# Floor-cleaning robot: vacuum and mop

**Who needs it and why**
- Households with hard floors and short rugs, who want daily cleaning without supervision.
- We sell online. The parcel gets thrown about, and a worn or tangled part must not become a return.

**Cleaning**
- 1,300 Pa of suction on 20 W, for two hours per charge.
- Gathers dirt from 40 mm beyond the body's edge, along skirting boards.
- Holds 0.35 L of dirt (0.2 kg) and 0.1 L of water.

**Getting about**
- At most 110 mm high and 380 mm across, soft sweeping parts excluded; at most 3.6 kg empty.
- Travels at 0.25 m/s or more and crosses 10 mm door thresholds when used dry.
- Notices furniture at 5 N or less, and stops at stairs and when lifted.

**Must fit**
- Our existing dock: 19 V, 0.6 A, an infrared beacon, and two contacts that press up from below, 86 mm apart and 49 mm behind the robot's front edge. Full charge within six hours.
- Our existing infrared remote control.

**Ownership and shipping**
- The owner changes wear parts and battery with one cross-head screwdriver, and empties, refills and changes the cloth without tools.
- Survives a 0.8 m drop in its carton.
- IEC 60335-2-2 for the appliance; UN 38.3 for shipping the battery.

**Business**
- 100,000 a year.
- Lower-middle price: cost matters much, but not more than returns.
- The maker is a plastics moulder with an assembly line. Assembly is by hand, with screwdrivers and small presses. Each extra mould must earn its place. Motors and sensor modules are bought.

**Design reasoning**

**What the brief asks of the machine**

Full, the robot weighs 3.2 + 0.2 + 0.1 = 3.5 kg, or 34 N. The hard cases are a 10 mm threshold, hair round anything that turns, a knock from any side, and two hours on 20 W. Coordinates below run from the centre, with the front at −y.

**1. A round body that can always turn away**

A D-shaped body reaches corners better, but its corners swing out and can trap it beside a chair leg. A round one, 340 mm across with its wheels 3 mm behind the centre, turns almost within its own outline. Two side brushes do the reaching. Their hubs sit 136 mm from the centre and the bristles reach 82.5 mm, so they sweep up to 48 mm past the rim, diagonally ahead.

**2. A plain suction mouth**

A driven roller brush would lift more from carpet. It also needs another motor and gearbox out of 20 W, and it collects hair. On hard floors a 77 × 19.6 mm mouth should do if dirt is brought to it: the brushes sweep inward, and a rubber lip with two wings wipes the floor behind the mouth. Deep carpet is given up; pick-up from hard floors and short rugs is to be tested.

**3. Stacking everything under 110 mm**

- Middle: the bin stands directly over the mouth and lifts out through a lid. A bin at the rear would need a long duct that clogs.
- Front: battery below, main board above it, keys on top.
- Rear: the blower, with the water tank clipped below the belly.

Battery, board and brush drives stand ahead of the wheels to keep the nose down when the tank is off. The top lies at 97 mm and the keys stand 0.3 mm higher. A gyroscope and wheel encoders navigate; a laser turret would add height and cost.

**4. Drive wheels on sprung arms**

If all the weight rested on the two wheels, a 10 mm step would need 17 N × √(33² − 23²) mm = 0.40 N·m at each 66 mm wheel. The caster takes a share. Each motor is limited to 0.4 N·m at the wheel, so the margin is thin.

A size 370 motor at 5,000 rpm drives three spur stages: 12:50, 12:48 and 11:38, together 57.6 to 1. That gives 87 rpm and 0.30 m/s. Two equal stages would need a last gear of about 84 teeth at module 0.8, 67 mm across and larger than the tyre.

- The last mesh carries 0.4 N·m / 15.2 mm = 26 N on teeth 4.6 mm wide. Acetal and PA6 alternate, so no gear meshes with its own plastic.
- The wheel is dished over the arm's nose. Its middle plane lies within the inner bronze bush, so the wheel's load hardly overhangs. The output gear does: at peak torque its teeth push with 26 N / cos 20° = 28 N, which loads the outer bush with 28 N × 21.8 / 9.5 = 64 N, or 64 N / (5 × 5 mm) = 2.6 MPa.
- The motor lies on the arm's pivot, so its leads only twist as the arm swings.
- The arm drops 23°, or 50 × sin 23° = 19.5 mm. A spring of 12.6 N on a 30.8 mm lever presses the wheel down with 12.6 × 30.8 / 50 = 7.8 N.
- A finger on the arm trips a microswitch when the wheel hangs.

**5. Brushes from the same gears**

The side brushes use the same motor size, pinion and cluster gears with a 30-tooth output gear: 45.5 to 1 and 160 rpm. The rated 0.04 N·m gives 0.04 / 0.0825 = 0.5 N at the bristle tips. Each motor is cut off at 0.35 A, so a swallowed cable loads the last mesh with 0.2 N·m / 12 mm = 17 N; whether the teeth also stand the rotor's jolt is to be tested.

**6. Air that doesn't leak past the filters**

Air goes from mouth through flap, bin, mesh, pleated filter and duct to a bought blower, and out through slots in the rear skirt. Foam gaskets 3 mm thick are squeezed to 2.1 mm at about 5 kPa. The mouth gasket pushes the bin up with 680 mm² × 5 kPa = 3.4 N. The lid's ribs hold it down, which asks 3.4 × 73 / 137 = 1.8 N of the lid's magnets; they should give about 4 N.

**7. Water without a pump**

Two wicks wet the cloth through the tank's floor. A pump would meter better, but it needs a sealed connection in a part that is removed daily. The price is that the cloth keeps getting wet while the robot stands. That stays open: a valve must shut the wicks at rest, or the buyer must say whether owners may be asked to unclip the tank after each run. The 2 mm pile has 1.5 mm of room, so the floor squeezes it by a quarter.

**8. Feeling furniture and edges**

The bumper slides 4 mm on two slotted tongues. Two sprung levers hold it out, and each carries a flag into a light barrier. At rest they push with 2 × 1.4 N × 12 / 22 = 1.5 N. Six infrared sensors look out through a dark window. Three more look down, at the front and both sides.

**9. Power and leads**

Four 18650 cells give 14.4 V × 3.0 Ah = 43 Wh. The rocker switch cuts every drive off for shipping. Two nickel-plated brass pads meet the dock. The leads of rocker switch, blower and side cliff sensors lie in moulded forks clear of the springs, and those of the wheel motors hang free to twist.

**Making it at 100,000 a year**

- Shells, bumper, housings and arms: moulded ABS, with 3.5 mm walls on the large shells and mostly 1° draft. Vents and notches are open toward the core where possible; the bumper, lid and inlet duct need slides.
- Bin, windows, keys and tank: moulded PC. The air outlet in the bin's rear wall needs a slide. The tank's halves are welded ultrasonically.
- Gears, brush gearboxes, levers and caster: moulded acetal and PA6.
- Tyres: TPE moulded over six lugs on the hub. One wheel serves both sides.
- Gaskets, flap, and the cloth with its pile and edging: die cut.
- Axles and caster stem: cold headed. Charging pads: stamped.
- Bought: motors, blower, battery, switches, sensors, bushes, pins, screws, filters and bristle tufts.

**Assembly**

1. Fit charging pads, rocker, cliff sensors and caster to the chassis.
2. Build brush drives and wheel arms on the bench and lower them in. Screw on the wheel housings, then hook on the springs.
3. Add duct, blower, levers, obstacle sensors and main board, and plug in the leads.
4. Hang the bumper on the top shell, and join the shell from below with eight screws.
5. Fit bumper strip, scraper, battery, brushes, bin, lid and top panel. Clip on the tank.

**Service:** a brush comes off with one screw and the battery door with two. The caster roller pulls out by hand. Filters lift out of the bin, and the cloth slides out of its channel.

**Check against the brief**

- Height, width and mass: met at 97.3 mm, 340 mm (346 mm measured over a corner of the tank) and 3.2 kg, against 110 mm, 380 mm and 3.6 kg.
- Suction: missed. The blower is rated at 1,300 Pa; filter and gasket losses come off at the mouth. A stronger blower must make up for them; how strong, measured losses must show. The 20 W are to be tested too: the drives should take 14.4 V × 1.3 A = 19 W, so it may draw about 1 W more. At the same efficiency, 13 W instead of the blower's 12 W give only 1,300 × ((13 / 12)^(2/3) − 1) = 71 Pa; larger losses call for a more efficient one.
- Two hours: not shown yet. The cells' rating gives 43.2 Wh / 20 W = 2.16 h, only 8% to spare. Cheaper cells of 2.6 Ah would give only 37.4 Wh / 20 W = 1.87 h, or 112 minutes. Whether the 3.0 Ah cells give their full capacity at this draw is to be tested.
- Charging in six hours: to be tested. 3.0 Ah / 0.59 A = 5.1 h, plus the taper at the end.
- Dirt beyond the edge: met only diagonally ahead, with 48 mm; missed straight to the side, along a skirting board, where the bristles reach 100 + 82.5 − 170 = 12.5 mm. Bristles longer by the missing 27.5 mm would run under the tyres. Along a board the controller instead stops every few centimetres and turns the robot on the spot until the brush hub faces the board, which points the 48 mm at it. How much of the dirt arrives at the mouth is to be tested.
- Dirt: met by volume, about 0.4 L against 0.35 L. Only about 0.14 L lies below the flap, so filling beyond that is to be tested with 0.2 kg.
- Water: met by the chamber's volume only, about 102 ml against 100 ml. 15,070 mm² × 7 mm = 105 ml, less 3 ml for baffles, plug and wicks. The chamber therefore fills the room between the tank's hooks: with 1,000 mm² less in plan it would lose 7 ml and miss by 5 ml. Filled level, it misses: the plug's hole ends 1.5 mm below the ceiling and traps 14,300 mm² × 1.5 mm = 21 ml of air, which leaves 81 ml. The tank's top needs an air hole level with the ceiling, closed by the plug.
- Speed: met, 0.30 m/s at the motor's rated speed, against 0.25 m/s.
- Threshold: to be tested. The 22 mm caster roller can hardly climb 10 mm by rolling, so ramped ribs on its cup must slide up. The brush arms hang to 5.5 mm above the floor and the scraper frame to 10 mm, so both rely on the caster lifting the nose first. Square on, the tyres need a friction coefficient of 23.7 / 23 = 1.03 unless their tread hooks the edge; if they slip, the controller must take it at an angle.
- Furniture: to be tested. Friction and the springs' further squeeze add to the 1.5 N, and the rear half of the rim feels nothing.
- Stairs and lifting: to be tested. No sensor looks down at the rear, so reversing stays short. The controller lets it back only along the track just driven, where neither stairs nor furniture lie behind it, or straight out of the dock, where the manual asks for floor clear of both.
- Dock: contact positions met, 2 × 43 = 86 mm apart and 170 − 121 = 49 mm behind the front edge; docking and remote range to be tested.
- Owner service: met for emptying, refilling, brushes, scraper lip, filters, cloth and battery; missed for the tyres, whose wheels sit on pressed axles and come out only with the shell off. Each wheel arm must unscrew and unplug from below together with its spring and housing, which changes the moulds of chassis and housings; room beside the brush bowls has to be worked out.
- Carton drop, IEC 60335-2-2 and UN 38.3: to be tested.
- Hair and wear: to be tested. Hair round the drive axles can't be reached until the wheel arms come out, and the life of motors, gears and bushes in daily use has to be worked out.
- Cost and volume: not costed, nor are moulding and assembly times worked out for 100,000 a year. Sharing wheels, pinions and clusters saves moulds; handed arms and housings still need their own.

One more trade-off: the pile wipes only 184 mm, between the wheel tracks, which leaves 170 − 92 = 78 mm dry along a wall. The buyer is to be asked whether that will do.

**Open points, not yet in the model that follows**

- These hold up its release: blower, wheel arms and water tank.

design.py (build123d, millimetres) builds the pieces and their assembly, and ends with product, the parts list, where each made piece names the folder of its shop programs. Its other words: bodies: what moves as one, the first standing still; joins: how the copies of a body hold; joints: a tree, each at 0 in the pose drawn; stops: copies that meet at the end of a range; couples: gears, screws, belts and cables; followers: pushed along until they touch; rolls: how it runs on the floor; springs: their two ends; cables: drawn only; order: each copy with the way it comes from, and how far; show: about six seconds of the product at work; along: threaded on before the wire is fixed; limbs: a latch, tab or flap that bends as part of its piece; yearly: how many are made in a year; spec: the ratings, loads, sizes and flows of such a product; drives: what moves each axis; tools: tool points with their payload. Part 1 of 4:

FILE: design.py
"""Its front is -y, its own left is +x."""

import functools
import math

from build123d import *


# ---- Mouldings and screws
WALL, INNER, THIN, RIB = 3.5, 2.5, 2.0, 1.5  # shells, inner walls, small mouldings, ribs
DRAFT, SEAT_DRAFT, RIB_DRAFT = 1.0, 0.7, 0.5
LEAN = math.tan(math.radians(DRAFT))
BOSS, PILOT, CLEAR = 6.2, 2.3, 3.3  # for 2.9 tapping screws
SMALL_BOSS, SMALL_PILOT, SMALL_CLEAR = 4.8, 1.7, 2.5  # for 2.2 tapping screws
PIN_D, PIN_LENGTH, PIN_TIGHT, PIN_FREE = 2, 14, 1.985, 2.12  # ISO 2338 pin and its holes; a gear pin is captive between two blind ones
LEAD_IN = 0.4  # chamfer at the mouth of a bore
CLIP_SLOT, CLIP_NIB, CLIP_DEPTH = 1.9, 0.23, 4  # forks that hold the leads
FLOOR_CLIPS, FLOOR_CLIP_Z = [(76, -12), (76, 38), (-62, -14)], 30

# ---- Body
HEIGHT, SEAM_Z, FLOOR_Z, LEDGE_Z = 97, 36, 14, 22  # heights
BUMPER_R, BODY_R, BODY_Y = 170, 167.5, -8  # the rear half has its centre at BODY_Y
NOSE_R, BELLY_R, FLAT_R = 155, 150, 141
SPLIT_Y, SPLIT_ANGLE, SPLIT_GAP = 4.2, 19, 5  # slanted joint of body and bumper, at the rim
INSIDE_Z, ROOF_Z = FLOOR_Z + WALL, HEIGHT - WALL
NOSE_RUN = [(0, FLOOR_Z), (FLAT_R, FLOOR_Z, 5), (BELLY_R, LEDGE_Z), (NOSE_R - (SEAM_Z - LEDGE_Z) * LEAN, LEDGE_Z)]
TAIL_RUN = [(0, FLOOR_Z), (FLAT_R - 2, FLOOR_Z), (BODY_R - 16 * LEAN, FLOOR_Z + 6, 5)]
TOWERS = [(113.3, -74.5), (-113.3, -74.5), (148.7, 3.7), (-148.7, 3.7), (63.8, 11.5), (-73.7, 6.3),
          (112, 92), (-112, 92)]  # the last two lie above the tank
TOWER_BORE, TOWER_Z = 8.4, 74
SIDE_STEP = [(144.5, 8), (144.5, -28.5), (142, -29), (136.2, -58), (141, -60.5), (165, -60.5), (165, 8)]
ISLAND = [(24.5, -106, 2), (61.5, -106, 2), (61.5, -132.4), (42, -140.6, 100), (22, -144.3), (27, -131, 25)]
ISLAND_Z, ISLAND_RAMP = 13.2, (-133.5, -147, 4.2)  # its front rises, to ride up a 14 mm step
PAD_AT, PAD_SIZE, PAD_Z, PAD_T = (43, -121), (23, 17), 12.4, 0.5
PAD_FOLD, PAD_BEND_R = 3, 0.5  # ends folded over inside
PAD_TAG, PAD_SLIT = (2.8, 7), 0.8  # DIN 46244 blade for a push-on receptacle
SWITCH_AT, SWITCH_RECESS, SWITCH_HOLE, SWITCH_Z = (-73.5, 25), (31, 22), (19.2, 12.9), 19.3  # KCD1 panel cut-out

# ---- Battery
BAY_Y, DOOR_SIZE, DOOR_SCREW_X = -82, (90, 45), 48.5
BAY_SIZE, BAY_Z, PACK_SIZE = (84, 38.8), 55.8, (69, 37)  # four 18650 cells
PACK_X, BAY_PAD, BAY_HOLE = 6, (80, 30, 4), (6.4, 11)  # the pack leaves a niche for its plug; the hole passes a JST XH plug
BAY_PLUG_AT, BAY_PLUG = (-35, BAY_Y), (10.6, 24, 5.6)  # JST SM pair on loose leads

# ---- Mouth and scraper
MOUTH = (-38.5, 38.5, 8, 27.6)
NOZZLE_Z, FOAM, FOAM_GAP = 24.1, 3, 2.1  # gaskets of soft foam, squeezed by 30% at about 5 kPa
SCRAPER_OUT = [(49.5, 41.5, 9), (52.7, 6, 6), (70.5, -13.5, 6), (63.6, -20.6)]
SCRAPER_IN = [(38.7, 27.6, 2), (41.3, 1.7), (62.6, -21.4)]
SCRAPER_SCREWS = [(0, 37), *[(s * x, y) for x, y in ((42.5, 34.8), (47.7, 3.8), (63, -13)) for s in (1, -1)]]
SCRAPER_Z, LIP_T, LIP_Z, LIP_FLANGE, LIP_SQUEEZE = 10, 1.4, 0, 1.0, 0.15  # the lip wipes the floor

# ---- Sensors: (radius, degrees from the front)
CLIFFS, CLIFF_BEZEL, CLIFF_BODY = [(156, 0), (152.3, 72.8), (152.3, -72.8)], (26, 9.5), (21, 6.6)
CLIFF_NOTCH, CLIFF_NOTCH_Z = (8, 14, -155, -149.5), 31  # the front sensor's lead is laid into it, and the top shell closes it
EYE_ANGLES, EYE_R, EYE_Z, EYE_SIZE = (11, 36, 60, -11, -36, -60), 153.6, 47, (12, 15)  # obstacle sensors
BARRIER_AT, CASTER_EYE_AT, SENSOR_Z = (15.5, -117.7), (0, -110.5), 40.5  # their screws
BARRIER_FORK, BARRIER_W, BARRIER_PLAY = (5.8, 11.8), 12, 0.3  # a light barrier's fork, from its screw; its beam runs 2.5 under the tips

# ---- Bumper
STRIP_Z, STRIP_R, STRIP_SCREW_R, STRIP_SCREW_ANGLES = 17, 152, 162, (15, 39.6, 83.5, -15, -39.6, -83.5)
BUMPER_Z, BUMPER_TOP, BUMPER_TRAVEL, BUMPER_BOSS_H = 20, 89, 4, 7
WINDOW_Z, WINDOW_H, WINDOW_T, WINDOW_ANGLE = 55, 18, 1.8, 66
TONGUE_AT, TONGUE_W, RUNNER = (57, -126), 16, (156.6, 161, -11, -5)
LEVER_AT, LEVER_Z, LEVER_H, LEVER_NOSE_ANGLE, LEVER_SWING = (34, -138), 37.5, 6, 22, 10
LEVER_SPRING_X, LEVER_SPRING_Y, LEVER_SPRING = 46, (-134.5, -116.5), (5, 0.45)  # outer and wire
LEVER_W, LEVER_STOP_X, LEVER_RAMP = 4, 51, (2.3, 7)  # a rib stops each lever until the bumper comes down over its nose

# ---- Gear trains, from the motor's face: (module, pinion, wheel) of each stage
STAGES, BRUSH_TEETH, SHIFT, BACKLASH = [(0.5, 12, 50), (0.6, 12, 48), (0.8, 11, 38)], 30, 0.3, 0.2
LEVELS, CASE_DEPTH = [(2.4, 5.2), (5.6, 9.1), (9.5, 14.1)], 16.5
SPANS = [m * (pinion + wheel) / 2 for m, pinion, wheel in STAGES]
PIN_Z, BRUSH_PIN_Z, SHAFT_END = (-2, 1.6), 0.8, 6.7
MOTOR_D, MOTOR_LENGTH, MOTOR_SCREWS, MOTOR_BOSS, MOTOR_SEAT, PINION_BORE = 24.4, 30.8, 17, 6.4, 1.5, 1.92  # size 370 motor face

# ---- Wheels
TRACK, TYRE_D, TYRE_W, TREAD_BLOCKS, TREAD_DEPTH = 214, 66, 18.5, 24, 1.4
AXLE_Y, AXLE_Z, RIM_D = 3, TYRE_D / 2, 60.5
ARM_X, ARM_SEAM = 118, 8.3
ARM_LENGTH, ARM_DROP, ARM_RADII = 50, 23, (13.3, 15.9, 18.9)
PIVOT_Y = AXLE_Y - ARM_LENGTH
ARM_BOSSES, ARM_BOSS_D, ARM_RIB = [(32, -14.8), (64.5, -14), (46, 21), (-10, 11.5)], 7, (26, -11)
SLEEVE_D, JOURNAL_D, TRUNNION_D, NOSE_LENGTH = 29.8, 27.8, 6, 12.5
AXLE_D, AXLE_END_D, BUSH_D, BUSH_LENGTH = 5, 4.6, 8, 5  # ISO 2795 bushes
HOOK_AT, SPRING_POST_Y, WHEEL_SPRING = (-6.2, 30.8), 36, (7, 0.8)  # outer and wire
WELL_X, WELL_Y, WELL_TAIL = (96, 136), (-36, 33), (120, 46.5)
HOUSING_FRONT, HOUSING_STEP_X, HOUSING_Z = PIVOT_Y - 15.4, 117.5, 68
HOUSING_SCREWS = [(88.5, -22), (88.5, 44), (143.5, 22)]
ROOF_CLIPS = [(103, -61.3, 90), (119, -61.3, 90), (133.5, -49, 0)]  # they keep the cliff lead off the spring and its lever
DROP_AT, DROP_BODY, DROP_HOLES, DROP_FINGER = (107, -30), (20, 10, 6.4), (4.75, 2.1), (-8.4, 41.2)  # KW12 microswitch, and the finger of the arm that trips it
DROP_HINGE, DROP_LEVER, DROP_SWING = (-8, -6.2), 29, 9
STOP_Z = AXLE_Z + ARM_BOSSES[2][1] + ARM_BOSS_D / 2

# ---- Side brushes
BRUSH_AT, BRUSH_R, BRUSH_ANGLE, BRUSH_HUB_D, BRUSH_SLEEVE = (100, -92), 82.5, -20, 28, (23, 29)
BOWL_Z = 21
BOWL_RUN = [(0, BOWL_Z), (33, BOWL_Z, 14), (38.6, FLOOR_Z + 0.4, 5), (44, FLOOR_Z - 0.5)]  # its rim blends into the floor
SCALLOP_AT, SCALLOP_R = (103, -86.5), 29
TUFT_Z, TUFT_SLOPE, TUFT_ROOT, TUFT_TIP = 9.7, 20, (4.8, 2.4), 10  # free, the bristles reach 10 below the floor
TUFT_HOLE, TUFT_DEPTH = 3, 4.5  # drilled
BRUSH_DRIVE_Z, BRUSH_TRAIN_ANGLES, BRUSH_RADII = 42.2, (144, 171.5, -85), (13.3, 15.4, 17.4, 15)
BRUSH_EARS, BRUSH_JOURNAL_D, BRUSH_HEX = [(-42, -17.5), (-14, -20), (-27, 33)], 8, 6
BRUSH_NOSE_Z, BRUSH_SEAT_Z, BRUSH_EAR_T = 20.3, 12.6, 1.6

# ---- Caster and tail roller
CASTER_Y, CASTER_WELL_D, CASTER_TRAIL, ROLLER_D, ROLLER_W, ROLLER_CROWN, CUP_D = -128, 41, 7, 22, 18, 3.6, 35
CASTER_ROOF_Z, CASTER_BOSS_Z, STEM_D, STEM_LENGTH, CASTER_AXLE = 34, 46, 4, 20, (3, 24)
CASTER_THROAT, SKID_Z = 2.9, 4.5
ROLLER_COLLAR = (5.4, 0.9)
TAIL_Y, TAIL_D, TAIL_W = 151, 11, 8.5

# ---- Air path
BIN, BIN_Z, BIN_TOP, BIN_SHELF = (-52, 52, -40, 62), NOZZLE_Z + FOAM_GAP, 86, (43, 42.8)
COVER_Z, COVER_RIM = BIN_TOP + FOAM_GAP, 0.8
BIN_WINDOW, BIN_WINDOW_Z, BIN_GRIP_Y = (84, 29), 64, -17
BIN_LATCH_Y, BIN_LATCH_Z = (BIN[2] + BIN[3]) / 2, 77
CHIMNEY, CHIMNEY_Z, FLAP_T = (-36, 36, 10, 26), 52, 0.8
FILTER_SIZE, FILTER_T, MESH_T = (96, 42), 10, 3
DUCT_BOX, DUCT_Z, DUCT_LOW, DUCT_TOP, DUCT_R, DUCT_SCREW = (-48, 48, 63, 80), 24, 42, 83, 24, (53, 73)
FAN_Y, FAN_ANGLE, FAN_EYE, FAN_EAR_R, FAN_H, FAN_OUTLET = 117, 25, 32, 43, 20, (-35.5, -11.5, 40)
FAN_Z = DUCT_LOW + FOAM_GAP
VENT_ANGLES, VENT_W, VENT_Z = [26.6 + 1.6 * k for k in range(7)], 2.6, 64

# ---- Top
LID_X, LID_Y, LID_R, LID_GAP = 84, (-56, 94.5), 34, 0.7
DECK_Z, HINGE_Y, HINGE_Z, LID_SWING, KNUCKLE_W = 87, 91, 91.9, 100, 10
LID_PIN, LID_PIN_OUT, TAB_W, TAB_REACH, TAB_R = (3, 20), 6, 4.4, 16, 3  # ISO 8745 pins, and the tabs that stop the open lid
MAGNET, MAGNET_Y, MAGNET_GAP = (6, 2), -46, 0.5  # they pull with about 4 N
NOTCH, NOTCH_Z, LID_BEVEL = (-16, 16, -72, -51), 85.5, (2.5, 1.5)
PANEL_R = 144
KEYS, KEY_BAR_Y, KEY_SCREW_X, KEY_BOARD, KEY_BOARD_Z = [(-118, 20), (-84, 14)], -99, 19, (-24, 24, -126, -76), 82.4

# ---- Main board and its JST sockets (x, y, turn)
BOARD, BOARD_Z, BOARD_T, BOARD_NOTCH = (-56, 56, -130, -46), 67, 1.6, (5, -71)
BOARD_SCREWS = [(36, -68), (-36, -68), (36, -97), (-36, -97)]
SOCKETS = {"battery": (-17, -51, 0), "switch": (-31, -51, 0), "fan": (28, -51, 0),
           "left wheel": (51, -57, 90), "right wheel": (-51, -57, 90), "left cliff": (51, -72, 90), "right cliff": (-51, -72, 90),
           "left brush": (51, -89, 90), "right brush": (-51, -89, 90), "left eyes": (51, -108, 90), "right eyes": (-51, -108, 90),
           "left barrier": (43, -125, 0), "right barrier": (-43, -125, 0), "pads": (31, -125, 0), "caster": (-31, -125, 0),
           "front cliff": (16, -125, 0), "keys": (-30, -113, 0)}
KEY_SOCKET, TACT_H, TACT_TRAVEL, KEY_GAP = (-17, -86), 5, 0.25, 0.25

# ---- Tank and cloth
TANK_X, TANK_Y, TANK_R, TANK_CORNER_R = 154, (49, 168.5), 188.5, 50
TANK_Z, TANK_SEAM_Z = 3, FLOOR_Z - THIN
CHAMBER = [(116, 60.4, 4), (116, 102.4, 8), (30, 139, 8)]  # 0.1 litre
TANK_HOOKS, HOOK_SIZE, HOOK_BARB, HOOK_Z = [(123, 68), (75, 130)], (1.8, 10), 0.8, 23
HOOK_ROOM = (4, 0.3)  # behind each hook: the front ones swing back as the thumb tab tips the tank
CHANNEL_Y, CHANNEL_Z, CHANNEL_SLOT, BEAD_D = (54.1, 58.3), (4.4, 8.3), 1.4, 3.4  # the cloth's bead slides in from the side
CHANNEL_LIPS, CHANNEL_LIP_W = range(-135, 136, 45), 24
DIRECTOR, FLASH = (0.8, 0.35), (0.2, 0.9)  # ridge for the ultrasonic weld, and the bead that it melts into
WICKS, WICK_D, VENT_AT, PLUG_AT, PLUG_D, PLUG_TAB = [(45, 100), (-45, 100)], 6, (0, 76), (0, 120), 12, 16
CLOTH = [(152, 55.2, 2), (152, 90, 46), (110, 136, 150), (49, 163.5, 44), (0, 135, 36)]
CLOTH_T, PILE_T, PILE_X, BAND_Y, BINDING_W, BINDING_T = 1.5, 2.0, 92, 65, 3.5, 1.0  # the floor squeezes the pile by a quarter
BAND_T, BAND_SEAMS, STITCH = 0.8, (56, 62.8), 4
TAPE_AT, TAPE_SIZE, TAPE_ANGLE, TAPE_T = (104, 115), (84, 10), -39, 0.5

SIDES = (1, -1)
CUT = Mode.SUBTRACT


# ---------------------------------------------------------------- sketches
def polar(radius, angle, about=(0, 0)):
    return about[0] + radius * math.cos(math.radians(angle)), about[1] + radius * math.sin(math.radians(angle))


def on_rim(radius, angle, z=0):
    """A place so many degrees from the front, with its -y pointing outward."""
    return Rot(0, 0, angle) * Pos(0, -radius, z)


def outline(*corners):
    """A face through corners (x, y) or (x, y, radius)."""
    points, turns = [Vector(*c[:2]) for c in corners], []
    for k, corner in enumerate(corners):
        here = points[k]
        if len(corner) < 3 or corner[2] <= 0:
            turns.append([here])
            continue
        back, on = (points[k - 1] - here).normalized(), (points[(k + 1) % len(points)] - here).normalized()
        half, radius = math.acos(back.dot(on)) / 2, corner[2]
        middle = here + (back + on).normalized() * (radius / math.sin(half) - radius)
        turns.append([here + back * (radius / math.tan(half)), middle, here + on * (radius / math.tan(half))])
    edges = []
    for before, turn in zip(turns[-1:] + turns, turns):
        edges.append(Edge.make_line(before[-1], turn[0]))
        if len(turn) > 1:
            edges.append(Edge.make_three_point_arc(*turn))
    face = Face(Wire(edges))
    return face if face.normal_at().Z > 0 else -face


def beside(corners, by, closed=False):
    """A run of corners moved to its left, with radii to suit."""
    points, moved = [Vector(*c[:2]) for c in corners], []
    ways = [(b - a).normalized() for a, b in zip(points, points[1:] + points[:1])]
    for k, corner in enumerate(corners):
        come = ways[k - 1] if closed or k else ways[0]
        go = ways[k] if closed or k < len(points) - 1 else come
        point = points[k] + Vector(-come.Y - go.Y, come.X + go.X) * (by / (1 + come.dot(go)))
        radius = corner[2] - math.copysign(1, come.cross(go).Z) * by if len(corner) > 2 else 0
        moved.append((point.X, point.Y, radius if radius > 0.3 else 0))
    return moved


def grown(corners, by):
    """The outline through these corners, grown all round."""
    area = sum(a[0] * b[1] - a[1] * b[0] for a, b in zip(corners, corners[1:] + corners[:1]))
    return outline(*beside(corners, -by if area > 0 else by, closed=True))


def across(half):
    """Corners on the left, followed by their mirror images on the right."""
    return half + [(-c[0], *c[1:]) for c in half[::-1] if c[0]]


def box(x0, x1, y0, y1, radius=0, grow=0):
    return outline(*[(x, y, radius) for x, y in ((x0 - grow, y0 - grow), (x1 + grow, y0 - grow), (x1 + grow, y1 + grow), (x0 - grow, y1 + grow))])


def rect(width, height, at=(0, 0), radius=0, grow=0):
    return box(at[0] - width / 2, at[0] + width / 2, at[1] - height / 2, at[1] + height / 2, radius, grow)


def disc(d, at=(0, 0)):
    return Face(Wire.make_circle(d / 2, Plane((*at, 0))))


def discs(d, places):
    return [disc(d, at) for at in places]


def hull(*circles):
    """The band round circles (x, y, radius), taken anticlockwise."""
    leave = [math.degrees(math.atan2(b[1] - a[1], b[0] - a[0]) - math.acos((a[2] - b[2]) / math.dist(a[:2], b[:2])))
             for a, b in zip(circles, circles[1:] + circles[:1])]
    edges = []
    for k, (here, to) in enumerate(zip(circles, circles[1:] + circles[:1])):
        come, sweep = leave[k - 1], (leave[k] - leave[k - 1]) % 360
        edges += [Edge.make_three_point_arc(*[polar(here[2], come + sweep * f, here) for f in (0, 0.5, 1)]),
                  Edge.make_line(polar(here[2], leave[k], here), polar(to[2], leave[k], to))]
    return Face(Wire(edges))


def stadium(length, width, grow=0):
    return hull(*[(s * (length - width) / 2, 0, width / 2 + grow) for s in SIDES])


def hexagon(flats):
    return outline(*[polar(flats / math.sqrt(3), 60 * k) for k in range(6)])


def twin(*faces):
    """Sketches on the left, and their mirror images on the right."""
    return [f for face in faces for f in (face, -face.rotate(Axis.Y, 180))]


def paired(at):
    return [(s * at[0], at[1]) for s in SIDES]


def teeth(module, count, shift):
    """Involute teeth of 20 degrees, the first on +x."""
    angle, pitch = math.radians(20), module * count / 2
    base, tip, root = pitch * math.cos(angle), pitch + module * (0.9 + shift), pitch - module * (1.2 - shift)
    involute, foot, edges = lambda a: math.tan(a) - a, max(base, root), []
    half = lambda r: math.degrees((math.pi / 2 + 2 * shift * math.tan(angle) - BACKLASH / 2) / count + involute(angle) - involute(math.acos(base / max(r, base))))
    if foot - root < 0.15:
        foot = root
    for k in range(count):
        middle = 360 * k / count
        up, down = [[polar(r, middle + s * half(r)) for r in (foot, (foot + tip) / 2, tip)] for s in (-1, 1)]
        edges += [Edge.make_three_point_arc(*up), Edge.make_line(up[2], down[2]), Edge.make_three_point_arc(*down[::-1])]
        gap = [down[0], *[polar(root, a) for a in (middle + half(foot), middle + 360 / count - half(foot)) if root < foot], polar(foot, middle + 360 / count - half(foot))]
        edges += [Edge.make_line(a, b) for a, b in zip(gap, gap[1:])]
    return Face(Wire(edges))


# ---------------------------------------------------------------- features
SIDE_VIEW = Plane.YZ  # sketches of (y, z), extruded along x
FRONT_VIEW = Plane.XZ  # sketches of (x, z), extruded along -y


def prism(sketch, start, end, draft=DRAFT, on=Plane.XY):
    """The sketch laid at start and extruded to end, narrowing by the draft."""
    way, solids = Vector(0, 0, math.copysign(1, end - start)), []
    for face in sketch if isinstance(sketch, list) else [sketch]:
        for solid in extrude(Pos(0, 0, start) * face, abs(end - start), dir=way, clean=False, mode=Mode.PRIVATE).solids():
            if draft:
                sides = [f for f in solid.faces() if abs(f.normal_at().Z) < 0.01]
                solid = solid.draft(sides, Plane((0, 0, start), z_dir=way), draft)
            solids.append(on.location * solid)
    return solids


def pad(sketch, start, end, draft=DRAFT, on=Plane.XY, mode=Mode.ADD):
    add(prism(sketch, start, end, draft, on), mode=mode)


def pocket(sketch, start, end, draft=DRAFT, on=Plane.XY):
    pad(sketch, start, end, draft, on, CUT)


def holes(d, places, start, end, on=Plane.XY):
    pocket(discs(d, places), start, end, 0, on)


def lead_ins(d, places, mouth, way, size=LEAD_IN):
    """Chamfers of holes that run up (1) or down (-1) from their mouth."""
    pocket(discs(d + 2 * size, places), mouth, mouth + way * (size + 0.1), 45)


def clip(x, y, turn, foot, seat):
    """A fork with two nibs; the leads run along y and lie on its seat."""
    half, top = CLIP_SLOT / 2, seat + CLIP_DEPTH
    slot = outline(*across([(half, seat, 0.6), (half, top - 0.9), (half - CLIP_NIB, top - 0.5), (half + 0.4, top + 1.1)]))
    with BuildPart() as p:
        posts(rect(CLIP_SLOT + 3, RIB), top + 1, foot)
        pocket(slot, -THIN, THIN, 0, FRONT_VIEW)
    return Pos(x, y) * Rot(0, 0, turn) * p.part


def posts(sketch, tip, root, draft=RIB_DRAFT):
    """Bosses and ribs: true to the sketch at the tip, thicker at the root."""
    pad(sketch, tip, root, -draft)


def turned(*corners, arc=360, start=90, at=(0, 0), mode=Mode.ADD):
    """Revolves the section through corners (radius, z) about z."""
    section = Pos(*at) * Rot(0, 0, start) * Plane.XZ.location * outline(*corners)
    solid = revolve(section, Axis((*at, 0), (0, 0, 1)), arc, mode=Mode.PRIVATE).solid()
    if mode != Mode.PRIVATE:
        add(solid, mode=mode)
    return solid


def handed(build):
    """The right-hand piece is the left-hand one mirrored."""
    def make(side=1):
        with BuildPart() as p:
            add(left())
            if side < 0:
                mirror(about=Plane.XZ, mode=Mode.REPLACE)
        return p.part
    left = functools.cache(build)
    return functools.wraps(build)(make)


# ---------------------------------------------------------------- skin
def rear_zone(shift=0):
    """All that lies behind the slanted joint between body and bumper."""
    y = lambda x: SPLIT_Y + shift + (x - BODY_R) * math.tan(math.radians(SPLIT_ANGLE))
    return outline(*across([(125, y(125)), (200, y(200)), (200, 200)]))


@functools.cache
def belly(depth):
    """The chassis as one solid, so deep under its skin; a room is open at the top."""
    top = TOWER_Z + 6 if depth else SEAM_Z
    section = lambda run, radius: beside([*run, (radius + (top - SEAM_Z) * LEAN, top)], depth)[:-1] + [(radius - depth + (top - SEAM_Z) * LEAN, top), (0, top)]
    zone = prism(rear_zone(depth - (top + 1 - SEAM_Z) * LEAN), top + 1, 5)
    with BuildPart() as tail:
        turned(*section(TAIL_RUN, BODY_R), start=-90, at=(0, BODY_Y))
        add(zone, mode=Mode.INTERSECT)
    with BuildPart() as p:
        turned(*section(NOSE_RUN, NOSE_R))
        pocket(twin(grown(SIDE_STEP, depth)), FLOOR_Z - 2, LEDGE_Z + depth)
        for at in paired(BRUSH_AT):
            bowl = beside(BOWL_RUN, depth)
            turned(*bowl, (bowl[-1][0], 5), (0, 5), start=-90, at=at, mode=CUT)
        posts([on_rim(*c) * stadium(CLIFF_BEZEL[0] + 6, CLIFF_BEZEL[1] + 1.8, -0.5 * depth) for c in CLIFFS], LEDGE_Z + depth, top, DRAFT)
        with BuildPart():
            foot, toe, rise = ISLAND_RAMP
            posts(twin(grown(ISLAND, -depth)), ISLAND_Z + depth, LEDGE_Z + depth, 3)
            pocket(outline((foot, ISLAND_Z + depth), (toe, ISLAND_Z + depth + rise), (toe, 5), (foot, 5)), -70, 70, 0, SIDE_VIEW)
        add(zone, mode=CUT)
        add(tail.part)
    return p.part


@functools.cache
def crown(depth):
    """The top shell as one solid, so deep under its skin; a room is open at the bottom."""
    foot = SEAM_Z - 1 if depth else SEAM_Z
    section = lambda radius, edge: [(0, foot), (radius - depth, foot), (radius - depth - (HEIGHT - depth - foot) * LEAN, HEIGHT - depth, edge - depth), (0, HEIGHT - depth)]
    zone = prism(rear_zone(depth - 2 * LEAN), SEAM_Z - 2, HEIGHT + 1)
    with BuildPart() as tail:
        turned(*section(BODY_R, 10), start=-90, at=(0, BODY_Y))
        add(zone, mode=Mode.INTERSECT)
    with BuildPart() as p:
        turned(*section(NOSE_R, 4))
        add(zone, mode=CUT)
        add(tail.part)
    return p.part


def bumper_r(z, depth=0):
    return BUMPER_R - depth - (z - BUMPER_Z) * LEAN


def door_outline(grow=0):
    with BuildSketch() as s:
        add([rect(*DOOR_SIZE, (0, BAY_Y), 3 + grow, grow), *discs(11 + 2 * grow, paired((DOOR_SCREW_X, BAY_Y)))])
        fillet([v for v in s.vertices() if abs(v.Y - BAY_Y) < 8], 1.5)
    return s.face()


def housing_outline(grow=0):
    (x0, x1), y0, y1 = WELL_X, HOUSING_FRONT, WELL_TAIL[1]
    return grown([(x0, y0, 1.5), (x1, y0, 4.6), (x1, y1, 1.5), (x0, y1, 1.5)], grow)


def duct_neck(grow=0):
    with BuildSketch() as s:
        add([disc(2 * (DUCT_R + grow), (0, FAN_Y)), box(-DUCT_R - grow, DUCT_R + grow, DUCT_BOX[3] - 5, FAN_Y)])
    return s.face()


def duct_outline(grow=0):
    with BuildSketch() as s:
        add([box(*DUCT_BOX, 4 + grow, grow), duct_neck(grow)])
    return s.face()


def saddles():
    """The bearings of the arm's sleeve and trunnion, half in the chassis and half in the housing."""
    pivot = (PIVOT_Y, AXLE_Z)
    return (prism(disc(JOURNAL_D + 0.3, pivot), WELL_X[0] - 4, WELL_X[0] + 0.4, 0, SIDE_VIEW)
            + prism(disc(TRUNNION_D + 0.3, pivot), WELL_X[1] - 1, WELL_X[1] + 3.2, 0, SIDE_VIEW))


def pad_slots():
    return [(PAD_AT[0] + s * (PAD_SIZE[0] / 2 - 0.65), PAD_AT[1]) for s in SIDES]


def left_and_right(places):
    return [p for at in places for p in paired(at)]


BRUSH_POSTS = [(BRUSH_AT[0] + u, BRUSH_AT[1] - v) for u, v in BRUSH_EARS]
BRUSH_POST_Z = BRUSH_DRIVE_Z - THIN - BRUSH_EAR_T
FAN_POSTS = [polar(FAN_EAR_R, FAN_ANGLE + a, (0, FAN_Y)) for a in (0, 180)]
FAN_PLACE = Pos(0, FAN_Y, FAN_Z) * Rot(0, 0, FAN_ANGLE)
LEVER_TOP = LEVER_Z + LEVER_H + 0.3
LEVER_MID = LEVER_Z + LEVER_H / 2


# ---------------------------------------------------------------- chassis
def make_chassis():
    root, caster, bay = FLOOR_Z + 1, (0, CASTER_Y), (0, BAY_Y)
    ears, sensor_screws = paired((DOOR_SCREW_X, BAY_Y)), [CASTER_EYE_AT, *paired(BARRIER_AT)]
    screw_posts = [(left_and_right(HOUSING_SCREWS), AXLE_Z), (left_and_right(BRUSH_POSTS), BRUSH_POST_Z), (FAN_POSTS, FAN_Z),
                   (paired(DUCT_SCREW), DUCT_Z + 4), (paired(LEVER_AT), LEVER_TOP)]
    with BuildPart() as p:
        with BuildPart():  # walls of the wheel wells, with their saddles
            pad(twin(housing_outline(INNER) - housing_outline()), root, AXLE_Z, RIB_DRAFT)
            add([s for saddle in saddles() for s in (saddle, saddle.mirror(Plane.YZ))], mode=CUT)
        with BuildPart():  # battery bay and caster well, with the bosses on their roofs
            pad(rect(*BAY_SIZE, bay, 4.5, INNER), root, BAY_Z + INNER, SEAT_DRAFT)
            pad(rect(*DOOR_SIZE, bay, 5, INNER + 0.5), root, FLOOR_Z + THIN + INNER)
            pad(discs(14, ears), root, FLOOR_Z + 5.8)
            posts(discs(BOSS, ears), FLOOR_Z + 13.5, root)
            pad(disc(CASTER_WELL_D + 2 * THIN, caster), root, CASTER_ROOF_Z + INNER)
            posts(discs(BOSS, BOARD_SCREWS), BOARD_Z, BAY_Z + 1)
            posts(disc(8.4, caster), CASTER_BOSS_Z, CASTER_ROOF_Z + 1)
            posts(discs(SMALL_BOSS, sensor_screws), SENSOR_Z, CASTER_ROOF_Z + 1)
            holes(PILOT, BOARD_SCREWS, BOARD_Z, BAY_Z + 2)
            holes(SMALL_PILOT, sensor_screws, SENSOR_Z, CASTER_ROOF_Z + 1)
        with BuildPart():  # switch pocket, nozzle, curb of the duct, catches of the tank, towers and posts
            pad(rect(*SWITCH_RECESS, SWITCH_AT, 4, THIN), root, SWITCH_Z + THIN)
            pad(box(*MOUTH, 4, INNER), root, NOZZLE_Z)
            pad(duct_outline(0.2) - duct_outline(-THIN - 0.2), root, DUCT_Z - FOAM_GAP, RIB_DRAFT)
            pad(twin(*[box(x - 4, x + 4, y - 7.5, y + 7.2 + room, 2) for (x, y), room in zip(TANK_HOOKS, HOOK_ROOM)]), root, HOOK_Z)
            pad(discs(TOWER_BORE + 4.6, TOWERS), root, TOWER_Z + 1.5, 0.7)
            holes(BOSS + 1.5, TOWERS, TOWER_Z, TOWER_Z + 2)
            posts(discs(5.6, SCRAPER_SCREWS), FLOOR_Z + 8.2, root)
            for places, top in screw_posts:
                posts(discs(BOSS, places), top, root)
        with BuildPart():  # seats of the bin, the levers and their springs, stops of the levers, stiffeners and forks for the leads
            posts([rect(2 * BIN[1] - 10, RIB, (0, y)) for y in (BIN[2] + 10, SCRAPER_SCREWS[0][1])], BIN_Z, root)
            posts(twin(rect(RIB, 22, (22, -46)), rect(RIB, 26, (22, 50.5)), rect(RIB, 76, (80, 86)), rect(78, RIB, (62, 100))), DUCT_Z - FOAM - 0.2, root)
            posts(twin(rect(10.6, RIB, LEVER_AT), rect(RIB, 10.6, LEVER_AT)), LEVER_Z, root)
            x, y = LEVER_SPRING_X, LEVER_SPRING_Y[1]
            posts(twin(outline((x - 4.4, y - 6), (x - 2.9, y - 6), (x - 2.9, y), (x + 2.9, y), (x + 2.9, y - 6), (x + 4.4, y - 6), (x + 4.4, y + RIB), (x - 4.4, y + RIB))), LEVER_TOP, root)
            posts(twin(box(x - 3.5, x + 3.5, y - 5, y - 3.5)), LEVER_MID - LEVER_SPRING[0] / 2, root)
            posts(twin(box(LEVER_STOP_X - 1, LEVER_STOP_X + 1, -NOSE_R, LEVER_SPRING_Y[0] - LEVER_W - 0.15)), LEVER_MID + 1.4, root)
            add([clip(*at, 0, root, FLOOR_CLIP_Z) for at in FLOOR_CLIPS])
        with BuildPart():  # cradles that keep the light barriers from turning on their screws
            cradle, slot = (BARRIER_AT[0] + BARRIER_FORK[1] - RIB - BARRIER_PLAY, BARRIER_AT[1]), BARRIER_W + BARRIER_PLAY
            posts(twin(rect(RIB, slot + 2 * THIN, cradle)), SENSOR_Z + THIN, root)
            pocket(twin(rect(2 * RIB, slot, cradle)), SENSOR_Z, SENSOR_Z + THIN + 0.1, -10)
        add(belly(WALL / 2), mode=Mode.INTERSECT)

        with BuildPart():  # the tray
            add(belly(0) - belly(WALL))
            with BuildPart():  # lip of the seam, and forks of the obstacle sensors
                turned((BODY_R - WALL + 0.05, SEAM_Z - 1), (BODY_R - 1.6, SEAM_Z - 1), (BODY_R - 1.65, SEAM_Z + THIN), (BODY_R - WALL + 0.05, SEAM_Z + THIN), arc=160, start=10, at=(0, BODY_Y))
                with Locations(*[on_rim(EYE_R, a) for a in EYE_ANGLES]):
                    pad(rect(EYE_SIZE[0] + 8, 2.1), SEAM_Z - 0.5, EYE_Z + EYE_SIZE[1], RIB_DRAFT)
                    pocket(rect(EYE_SIZE[0] + 0.5, 4), EYE_Z + EYE_SIZE[1], EYE_Z, RIB_DRAFT)
            with BuildPart():  # runners that guide the ends of the bumper, between its flange and its strip
                for end in (BUMPER_TOP - WALL - 0.2, BUMPER_Z + 0.3):
                    pad(twin(box(*RUNNER)), SEAM_Z, end, RIB_DRAFT)
                pad(twin(box(NOSE_R - 2, RUNNER[0] + 1, RUNNER[2] + 1.5, RUNNER[3] - 1.5)), SEAM_Z, LEDGE_Z + 1, RIB_DRAFT)
            for middle in (-137, -43):  # brims that close the gap over the brushes
                turned((NOSE_R - 1, SEAM_Z - THIN), (NOSE_R + 3.6, SEAM_Z - THIN), (NOSE_R + 3.6, SEAM_Z), (NOSE_R - 1, SEAM_Z), arc=36, start=middle - 18)
            with BuildPart():  # bead round the scraper, rings round the brushes, plinths of the pads
                pad(grown(across(SCRAPER_OUT), 4.6), FLOOR_Z + 0.3, SCRAPER_Z + 0.5, 38)
                pocket(grown(across(SCRAPER_OUT), 0.6), SCRAPER_Z, FLOOR_Z + 1, 2)
                pocket(outline(*across([*SCRAPER_IN[:2], (74.5, -34.3)])), SCRAPER_Z, FLOOR_Z + 1, 2)
                with Locations(*paired(BRUSH_AT)):
                    pad(disc(34.6) - disc(32), BOWL_Z + 1.5, BOWL_Z - 1.5, 2)
                    pad([Rot(0, 0, a) * box(14.6, 16.5, -0.5, 0.5) for a in (45, 165, 285)], BOWL_Z + 1.5, BOWL_Z - 1, 0)
                pad(twin(rect(*PAD_SIZE, PAD_AT, 3, 3.8)), ISLAND_Z + 0.3, PAD_Z, 25)

        with BuildPart(mode=CUT):  # seam round each pad, and the flat behind the front cliff window
            pad(twin(rect(*PAD_SIZE, PAD_AT, 1.2, 1) - rect(*PAD_SIZE, PAD_AT, grow=-0.2)), PAD_Z, PAD_Z + 0.4, 0)
            pad(box(-16, 16, -NOSE_R + 2, 1.2 - BELLY_R, 0.8), FLOOR_Z, LEDGE_Z, 0)
        with BuildPart(mode=CUT):  # wheel wells, mouth, switch, cliff windows and screw wells
            (x0, x1), (y0, y1), (tail_x, tail_y) = WELL_X, WELL_Y, WELL_TAIL
            pad(twin(outline((x0 + 0.3, y0, 1.5), (x1 - 0.3, y0, 1.5), (x1 - 0.3, y1, 1.5), (tail_x, y1), (tail_x, tail_y - 0.3, 1.5), (x0 + 0.3, tail_y - 0.3, 1.5))), FLOOR_Z - 1, LEDGE_Z, 0)
            for s in SIDES:
                pad(disc(2 * ARM_RADII[0] + 0.8, (PIVOT_Y, AXLE_Z)), s * (x1 - 6), s * (x1 - 1), 0, SIDE_VIEW)
                pad(disc(SLEEVE_D + 0.5, (PIVOT_Y, AXLE_Z)), s * (x0 + 0.3), s * ARM_X, 0, SIDE_VIEW)
            pad(box(*MOUTH, 2.5), FLOOR_Z, NOZZLE_Z + 0.1, 8)
            pad(outline((MOUTH[2] - 2.2, FLOOR_Z), (MOUTH[2] + 2, FLOOR_Z), (MOUTH[2] + 2, FLOOR_Z + 3)), MOUTH[0] + 1.5, MOUTH[1] - 1.5, 0, SIDE_VIEW)
            pad(rect(*SWITCH_RECESS, SWITCH_AT, 2), FLOOR_Z - 0.5, SWITCH_Z)
            pad(rect(*SWITCH_HOLE, SWITCH_AT), FLOOR_Z, SWITCH_Z + 3, 0)
            pad([on_rim(*c) * rect(*CLIFF_BODY, radius=0.8, grow=0.15) for c in CLIFFS], LEDGE_Z - 0.5, LEDGE_Z + WALL + 2, 0)
            pad(discs(TOWER_BORE, TOWERS), FLOOR_Z - 0.5, TOWER_Z - INNER, 0.7)
            pad(discs(CLEAR + 0.3, TOWERS), TOWER_Z - 3, TOWER_Z + 1, 0)
        with BuildPart(mode=CUT):  # battery bay with the stops of the pack and the hole of its lead, and caster well with its bearing
            pad(rect(*BAY_SIZE, bay, 2), FLOOR_Z, BAY_Z, SEAT_DRAFT)
            pocket([rect(2.2, 7, (PACK_X - PACK_SIZE[0] / 2 - 1.2, BAY_Y + s * (BAY_SIZE[1] / 2 - 2.5))) for s in SIDES], BAY_Z + 0.5, FLOOR_Z + 8, RIB_DRAFT)
            pad(door_outline(0.5), FLOOR_Z - 1, FLOOR_Z + THIN, 0)
            pad(discs(9.8, ears), FLOOR_Z, FLOOR_Z + 3.6, 0)
            pad(rect(*BAY_HOLE, BAY_PLUG_AT, 1), BAY_Z - 0.5, BAY_Z + 3, 0)
            pad(disc(CASTER_WELL_D, caster), FLOOR_Z - 0.5, CASTER_ROOF_Z)
            holes(8.4, [caster], CASTER_ROOF_Z, CUP_TOP + 0.1)
            pad([disc(STEM_D + 0.2, caster), rect(6, 4.4, (0, CASTER_Y + 9.5), 1)], CASTER_ROOF_Z - 2, CASTER_BOSS_Z + 1, 0)
        with BuildPart(mode=CUT):  # notch for the front cliff lead, slots for tabs and hooks, brush passages and pilot holes
            pad(box(*CLIFF_NOTCH), SEAM_Z, CLIFF_NOTCH_Z)
            pad(twin(*[rect(1.4, PAD_SIZE[1] + 0.2, at) for at in pad_slots()]), PAD_Z - 1, INSIDE_Z + 1, 0)
            pad(twin(*[box(x - HOOK_SIZE[0] - 0.9, x + 0.1, y - HOOK_SIZE[1] / 2 - 0.3, y + HOOK_SIZE[1] / 2 + room) for (x, y), room in zip(TANK_HOOKS, HOOK_ROOM)]), HOOK_Z + 0.1, FLOOR_Z - 1, -DRAFT)
            pad(discs(12.4, paired(BRUSH_AT)), BOWL_Z - 1, BOWL_Z + WALL + 1, 0)
            for places, top in screw_posts:
                pad(discs(PILOT, places), top, max(top - 26, BOWL_Z + WALL + 1 if top == BRUSH_POST_Z else FLOOR_Z + 5.5), 0)
            pad(discs(PILOT, ears), FLOOR_Z, FLOOR_Z + 12, 0)
            pad(discs(2.0, SCRAPER_SCREWS), FLOOR_Z, FLOOR_Z + 6.7, 0)
    return p.part


def make_battery_door():
    ears = paired((DOOR_SCREW_X, BAY_Y))
    with BuildPart() as p:
        pad(door_outline(), FLOOR_Z, FLOOR_Z + THIN)
        pad(discs(9.4, ears), FLOOR_Z + 1, FLOOR_Z + 3.6)
        pad(rect(*BAY_SIZE, (0, BAY_Y), 2, -0.4) - rect(*BAY_SIZE, (0, BAY_Y), 0.8, -1.6), FLOOR_Z + 1, FLOOR_Z + 3.6)  # locating rib
        pocket(discs(7, ears), FLOOR_Z, FLOOR_Z + 2)
        holes(CLEAR, ears, FLOOR_Z, FLOOR_Z + 4)
    return p.part


def make_battery_pad():
    with BuildPart() as p:
        pad(rect(*BAY_PAD[:2], radius=2), 0, BAY_PAD[2], 0)
    return p.part


PAD_RISE = ISLAND_Z + WALL - PAD_Z + PAD_T / 2
PAD_SLIT_Z, PAD_TAG_Z = PAD_RISE - PAD_BEND_R - PAD_T, PAD_RISE + PAD_TAG[1]


def make_charging_pad(folded=True):
    """Its two ends pass through the floor and are folded inward; the blade of its lead stays upright."""
    half, rise, radius = PAD_SIZE[0] / 2 - PAD_T / 2, PAD_RISE, PAD_BEND_R + PAD_T / 2
    ends = [(half, rise, radius), (half - PAD_FOLD, rise)] if folded else [(half, rise + PAD_FOLD - (2 - math.pi / 2) * radius)]
    run = [(half, -PAD_T / 2, radius), *ends]
    run = [(-c[0], *c[1:]) for c in run[::-1]] + run
    with BuildPart() as p:
        pad(outline(*beside(run, PAD_T / 2), *beside(run, -PAD_T / 2)[::-1]), -PAD_SIZE[1] / 2, PAD_SIZE[1] / 2, 0, FRONT_VIEW)
        pocket(rect(2 * PAD_FOLD + 1, PAD_TAG[0] + 2 * PAD_SLIT, (-half, 0)), PAD_SLIT_Z, PAD_TAG_Z, 0)
        pad(rect(PAD_T, PAD_TAG[0], (-half, 0)), PAD_SLIT_Z, PAD_TAG_Z, 0)
    return p.part


def lip_run(by):
    """The scraper's inner edge from tip to tip, moved outward."""
    run = across(SCRAPER_IN)
    return beside(run[3:] + run[:3], by)


def scraper_outline(by):
    run = across(SCRAPER_OUT)
    inner = lip_run(by)
    return outline(*(run[4:] + run[:4])[1 if by > 1 else 0:-1 if by > 1 else None], *inner[::-1])


def make_scraper_frame():
    top = FLOOR_Z - LIP_FLANGE + LIP_SQUEEZE
    with BuildPart() as p:
        pad(scraper_outline(LIP_T + 0.1), top, SCRAPER_Z)
        pad(discs(5.4, SCRAPER_SCREWS), top - 0.5, FLOOR_Z, 0)  # spigots that limit the squeeze
        with Locations(*SCRAPER_SCREWS):
            turned((0, SCRAPER_Z), (2.7, SCRAPER_Z), (1.45, SCRAPER_Z + 1.25), (1.45, FLOOR_Z), (0, FLOOR_Z), mode=CUT)
    return p.part


def make_scraper_lip():
    with BuildPart() as p:
        pad(scraper_outline(0), FLOOR_Z, FLOOR_Z - LIP_FLANGE, 0)
        pad(outline(*lip_run(0), *lip_run(LIP_T)[::-1]), FLOOR_Z - LIP_FLANGE, LIP_Z)
        pocket(outline((-12, LIP_Z - 0.1), (-25, LIP_Z - 0.1), (-25, LIP_Z + 2.6)), -70, 70, 0, SIDE_VIEW)  # the tips of the wings rise over the bristles
        holes(5.6, SCRAPER_SCREWS, FLOOR_Z - 2, FLOOR_Z)
    return p.part


def make_cliff_window():
    """A clear cup with a bezel; z = 0 lies on the ledge."""
    with BuildPart() as p:
        pad(stadium(*CLIFF_BEZEL), 0, -1, 10)
        pad(rect(*CLIFF_BODY, radius=0.8), 0, 9, RIB_DRAFT)
        pocket(rect(*CLIFF_BODY, grow=-1.1), 9, 0.4, RIB_DRAFT)
        pocket(stadium(*CLIFF_BEZEL, -1.6) - stadium(*CLIFF_BEZEL, -2.2), -1, -0.8, 0)
    return p.part


# ---------------------------------------------------------------- top shell, lid and keys
def lid_corners(back=LID_Y[1], tab_end=HINGE_Y + TAB_REACH):
    return across([(LID_X, LID_Y[0], LID_R), (LID_X, tab_end), (LID_X - TAB_W, tab_end), (LID_X - TAB_W, back)])


def lid_recess(grow=0):
    """With room for the lid's rear edge and its tabs to swing."""
    back = HINGE_Y + (HEIGHT - HINGE_Z) * math.tan(math.radians(LID_SWING) / 2)
    return grown(lid_corners(back - 0.2, HINGE_Y + TAB_REACH + 0.6), LID_GAP + grow)


def tab_slots(grow=0):
    """The tabs of the open lid stop against their front walls."""
    heel = (Rot(-LID_SWING, 0, 0) * Pos(0, TAB_REACH - TAB_R, DECK_Z + TAB_R - HINGE_Z)).position
    front = HINGE_Y + heel.Y - TAB_R - (HEIGHT - HINGE_Z - heel.Z) * LEAN
    return twin(box(LID_X - TAB_W - LID_GAP, LID_X + LID_GAP, front, HINGE_Y + TAB_REACH + 0.6 + LID_GAP, grow=grow))


def finger_notch(grow=0):
    return box(*NOTCH, 5 + grow, grow)


def bin_well(grow=0):
    return box(*BIN, 5 + grow, 1 + grow)


def finger_scoops(grow=0):
    """Room for finger and thumb beside the bin, and for the latches of its cover."""
    return twin(box(BIN[1] - 3, BIN[1] + 18, BIN_GRIP_Y - 11, BIN_GRIP_Y + 11, 3 + grow, grow),
                box(BIN[1] - 3, BIN[1] + 3.3, BIN_LATCH_Y - 8.2, BIN_LATCH_Y + 8.2, 1 + grow, grow))


def make_top_shell():
    root, under, ceiling = ROOF_Z - 2, DECK_Z - WALL, ROOF_Z - WALL
    tongues, key_screws, edge, slot_z, seat = paired(TONGUE_AT), paired((KEY_SCREW_X, KEY_BAR_Y)), LID_X, HINGE_Z - TAB_REACH - 1.2, LID_PIN[0] / 2 + 0.06
    with BuildPart() as p:
        add(crown(0) - crown(WALL))
        # Seat of the panel, lid recess, bin well and finger scoops
        pad(disc(2 * (PANEL_R + WALL)), ROOF_Z + 1, ceiling)
        pad(lid_recess(INNER), root, under)
        pad(tab_slots(THIN), under + 1, slot_z - THIN)
        pad(finger_notch(THIN), root, under)
        pad(bin_well(THIN), under + 1, BIN_Z + 2)
        pad(finger_scoops(THIN), under + 1, DECK_Z - 17)
        pad(twin(box(edge + 1, edge + LID_PIN_OUT + 3, HINGE_Y - 4, HINGE_Y + 4)), root, HINGE_Z - 3.6)
        pocket(twin(box(TOWERS[2][0] - 2, TOWERS[2][0] + 7.4, TOWERS[2][1] - 7, TOWERS[2][1] + 2)), SEAM_Z, TOWER_Z + 1.6, RIB_DRAFT)  # the side towers stand in the wall
        # Bosses and ribs
        outer, inner = [[at for at in TOWERS if (abs(at[0]) > edge) == side] for side in (True, False)]
        posts(discs(BOSS + 0.5, outer), TOWER_Z, ROOF_Z + 1)
        posts(discs(BOSS + 0.5, inner), TOWER_Z, under + 1)
        posts(discs(BOSS, tongues), BUMPER_TOP - WALL - 0.3, root)
        posts([rect(*size, at) for at in tongues for size in ((11, RIB), (RIB, 11))], BUMPER_TOP + 0.2, root)
        posts(discs(BOSS, key_screws), KEY_BOARD_Z + BOARD_T + THIN, root)
        posts(twin(*[box(edge + 2, x, y - 0.8, y + 0.8) for x, y in ((136, -44), (142, -16), (141, 24), (131, 56))],
                   *[box(x - 0.8, x + 0.8, y0, y1) for x, y0, y1 in ((44, -136, LID_Y[0] - 2), (76, -120, -56), (20, 98, 140), (60, 98, 128))]), ceiling - 5, root)
        pocket(disc(2 * PANEL_R + 1.2) - [lid_recess(THIN), finger_notch(THIN)], HEIGHT, ROOF_Z)
        pocket(lid_recess(), HEIGHT, DECK_Z)
        pocket(finger_notch(), HEIGHT, NOTCH_Z)
        pocket(tab_slots(), HEIGHT, slot_z)
        pocket(bin_well(), DECK_Z, BIN_Z)
        posts(twin(box(29, 31, BIN[2] - 1, BIN[2] - 0.05)), under, BIN_Z + 2, DRAFT)  # they wedge the bin against the gasket of the duct
        pocket(finger_scoops(), DECK_Z, DECK_Z - 15)
        pocket(box(DUCT_BOX[0] - 0.8, DUCT_BOX[1] + 0.8, BIN[3] - 3, BIN[3] + 6), BIN_Z, under, RIB_DRAFT)
        pocket(twin(box(edge, edge + LID_PIN_OUT + 1, HINGE_Y - seat, HINGE_Y + seat)), HINGE_Z - seat, HEIGHT, -RIB_DRAFT)  # the panel covers the pins; they draw out inward when the lid is open
        # Rebate, vents, and notches for sensors, levers and tongues
        turned((BODY_R - 4, SEAM_Z), (BODY_R - 1.45, SEAM_Z), (BODY_R - 1.5, SEAM_Z + THIN + 0.3), (BODY_R - 4, SEAM_Z + THIN + 0.3), arc=161, start=9.5, at=(0, BODY_Y), mode=CUT)
        pocket([Pos(0, BODY_Y) * on_rim(BODY_R - 1, 180 + s * a) * rect(VENT_W + 0.3, 8) for a in VENT_ANGLES for s in SIDES], SEAM_Z, VENT_Z, RIB_DRAFT)
        pocket([on_rim(EYE_R, a) * rect(EYE_SIZE[0] + 8.8, 8) for a in EYE_ANGLES], SEAM_Z, EYE_Z + EYE_SIZE[1] + 0.3, RIB_DRAFT)
        pocket(twin(box(TONGUE_AT[0] - 10, TONGUE_AT[0] + 11.5, -152, -134)), SEAM_Z, BUMPER_TOP + 0.5, RIB_DRAFT)
        for y, d in KEYS:
            pocket(disc(d + 1, (0, y)), HEIGHT, ceiling - 0.5)
        holes(PILOT, outer, TOWER_Z, ceiling + 1)
        holes(PILOT, inner, TOWER_Z, under)
        holes(PILOT, tongues + key_screws, DECK_Z - 2, ROOF_Z - 1)
        holes(MAGNET[0] + 0.2, [(0, MAGNET_Y)], DECK_Z, DECK_Z - MAGNET[1])
    return p.part


def make_top_panel():
    with BuildPart() as p:
        pad(disc(2 * PANEL_R) - [lid_recess(THIN + 0.3), finger_notch(THIN + 0.3)], ROOF_Z, HEIGHT)
        for y, d in KEYS:
            pocket(disc(d + 1, (0, y)), HEIGHT, ROOF_Z)
    return p.part


MAGNET_Z = DECK_Z + MAGNET_GAP

def make_lid():
    """Its ribs hold the bin down on its gaskets."""
    rim_x, tab_end, knuckle = LID_X - TAB_W + 1.4, HINGE_Y + TAB_REACH, LID_Y[1] - HINGE_Y
    with BuildPart() as p:
        pad(outline(*lid_corners()), ROOF_Z, HEIGHT)
        fillet(p.edges().group_by(Axis.Z)[-1], 1)
        with BuildPart():  # stop tabs
            pad(twin(box(LID_X - TAB_W, LID_X, HINGE_Y - 30, tab_end + 2)), ROOF_Z, DECK_Z)
            pad(outline((HINGE_Y - 30, ROOF_Z), (HINGE_Y - 12, DECK_Z), (tab_end - 0.15, DECK_Z, TAB_R), (tab_end, ROOF_Z)), -LID_X, LID_X, 0, SIDE_VIEW, Mode.INTERSECT)
        with BuildPart():  # knuckles
            pad(twin(box(LID_X - KNUCKLE_W, LID_X - 2, HINGE_Y - 5, HINGE_Y + 5)), ROOF_Z, DECK_Z)
            pad(outline((HINGE_Y - knuckle, ROOF_Z), *[(HINGE_Y + s * (knuckle - 0.15), HINGE_Z - knuckle, 3.2) for s in (-1, 1)], (HINGE_Y + knuckle, ROOF_Z)), -LID_X, LID_X, 0, SIDE_VIEW, Mode.INTERSECT)
        rim = [(-rim_x, HINGE_Y - 10), *[(s * rim_x, LID_Y[0] + LID_X - rim_x, LID_R - LID_X + rim_x) for s in (-1, 1)], (rim_x, HINGE_Y - 10)]
        posts(outline(*beside(rim, 1), *beside(rim, -1)[::-1]), DECK_Z, ROOF_Z + 0.5)
        pocket(finger_notch(2), ROOF_Z, DECK_Z - 1, -DRAFT)
        pocket(outline((LID_Y[0], ROOF_Z + LID_BEVEL[1]), (LID_Y[0], ROOF_Z), (LID_Y[0] + LID_BEVEL[0], ROOF_Z)), *NOTCH[:2], 0, SIDE_VIEW)  # a bevel for the fingertip
        posts([rect(2 * rim_x, RIB, (0, y)) for y in (-26, 14, 54)], COVER_Z + THIN, ROOF_Z + 0.5)
        posts(disc(MAGNET[0] + 3, (0, MAGNET_Y)), MAGNET_Z, ROOF_Z + 0.5)
        holes(MAGNET[0] + 0.2, [(0, MAGNET_Y)], MAGNET_Z, MAGNET_Z + MAGNET[1])
        pocket(disc(MAGNET[0] - 1.4, (0, MAGNET_Y)), MAGNET_Z, ROOF_Z)
        for s in SIDES:
            holes(LID_PIN[0] - 0.08, [(HINGE_Y, HINGE_Z)], s * (LID_X - KNUCKLE_W - 1), s * LID_X, SIDE_VIEW)
    return p.part


def make_keys():
    """Two caps on spring arms; z = 0 lies on the key board."""
    top, screws = HEIGHT + 0.3 - KEY_BOARD_Z - BOARD_T, paired((KEY_SCREW_X, KEY_BAR_Y))
    with BuildPart() as p:
        pad(hull(*[(*at, 3.6) for at in screws]), 0, THIN, 0)
        for y, d in KEYS:
            pad(twin(box(2, 4, *sorted((y, KEY_BAR_Y)))), 1, THIN, 0)
            pad(disc(d, (0, y)), 1, top)
        fillet(p.edges().group_by(Axis.Z)[-1], 0.8)
        for y, d in KEYS:
            pocket(disc(d - 3, (0, y)), 1, top - 1.6)
            posts(disc(2.4, (0, y)), TACT_H + KEY_GAP, top - 1)  # plunger over a 6 x 6 tact switch
        holes(CLEAR, screws, 0, THIN)
    return p.part


def make_key_board():
    with BuildPart() as p:
        pad(box(*KEY_BOARD, 2), 0, BOARD_T, 0)
        holes(3.2, paired((KEY_SCREW_X, KEY_BAR_Y)), 0, BOARD_T)
    return p.part


def board_outline():
    _, x1, y0, y1 = BOARD
    return outline(*across([(x1, y0, 4), (x1, y1, 2), (BOARD_NOTCH[0], y1, 1), (*BOARD_NOTCH, 2)]))


def make_main_board():
    with BuildPart() as p:
        pad(board_outline(), 0, BOARD_T, 0)
        holes(3.2, BOARD_SCREWS, 0, BOARD_T)
    return p.part


# ---------------------------------------------------------------- bumper
STRIP_SCREWS = [polar(STRIP_SCREW_R, a - 90) for a in STRIP_SCREW_ANGLES]


def window_band(inner, outer, grow=0, mode=Mode.PRIVATE):
    """A band round the bumper between two depths under its skin."""
    low, high, flare, half = WINDOW_Z - WINDOW_H / 2 - grow, WINDOW_Z + WINDOW_H / 2 + grow, (inner - outer) / 20 * bool(grow), WINDOW_ANGLE + grow / 3
    return turned((bumper_r(low, inner), low), (bumper_r(low - flare, outer), low - flare), (bumper_r(high + flare, outer), high + flare), (bumper_r(high, inner), high),
                  arc=2 * half, start=-90 - half, mode=mode)


def bumper_section(depth):
    return [(bumper_r(BUMPER_Z, depth), BUMPER_Z), (bumper_r(BUMPER_TOP - depth, depth), BUMPER_TOP - depth, 7 - depth), (NOSE_R - 5, BUMPER_TOP - depth)]


def make_bumper():
    under, (x, y) = BUMPER_TOP - WALL, TONGUE_AT
    with BuildPart() as p:
        turned(*bumper_section(0), *bumper_section(WALL)[::-1], arc=200, start=170)
        pocket(rear_zone(-SPLIT_GAP + LEAN), BUMPER_Z - 1, BUMPER_TOP + 1, -DRAFT)
        pocket(disc(2 * NOSE_R + BUMPER_TRAVEL, (0, -BUMPER_TRAVEL / 2)), BUMPER_TOP + 1, under - 0.5)
        # Slotted tongues, screw bosses and the window's opening
        pad(twin(outline((x - TONGUE_W / 2, -153), (x + TONGUE_W / 2, -148), (x + TONGUE_W / 2, y + 7.5, 7.5), (x - TONGUE_W / 2, y + 7.5, 7.5))), under, BUMPER_TOP)
        pocket(twin(hull((x, y - 0.25, BOSS / 2 + 0.3), (x, y - BUMPER_TRAVEL + 0.25, BOSS / 2 + 0.3))), under, BUMPER_TOP, -RIB_DRAFT)
        with Locations(*[on_rim(STRIP_SCREW_R, a) for a in STRIP_SCREW_ANGLES]):
            posts([disc(SMALL_BOSS), box(-1, 1, STRIP_SCREW_R - BUMPER_R + 1.5, 0)], BUMPER_Z, BUMPER_Z + BUMPER_BOSS_H)
        holes(SMALL_PILOT, STRIP_SCREWS, BUMPER_Z, BUMPER_Z + BUMPER_BOSS_H - 1)
        reach, rise = LEVER_RAMP  # ramps that lead the rim over the levers' noses
        pocket([on_rim(BUMPER_R - WALL + reach - 12, s * LEVER_NOSE_ANGLE) * disc(24) for s in SIDES], BUMPER_Z, BUMPER_Z + rise + 1, math.degrees(math.atan(reach / rise)) + DRAFT)
        window_band(WINDOW_T, -1, 0.15, CUT)
        window_band(WALL + 0.5, 0, -2, CUT)
    return p.part


def make_bumper_window():
    with BuildPart() as p:
        window_band(WINDOW_T, 0, mode=Mode.ADD)
    return p.part
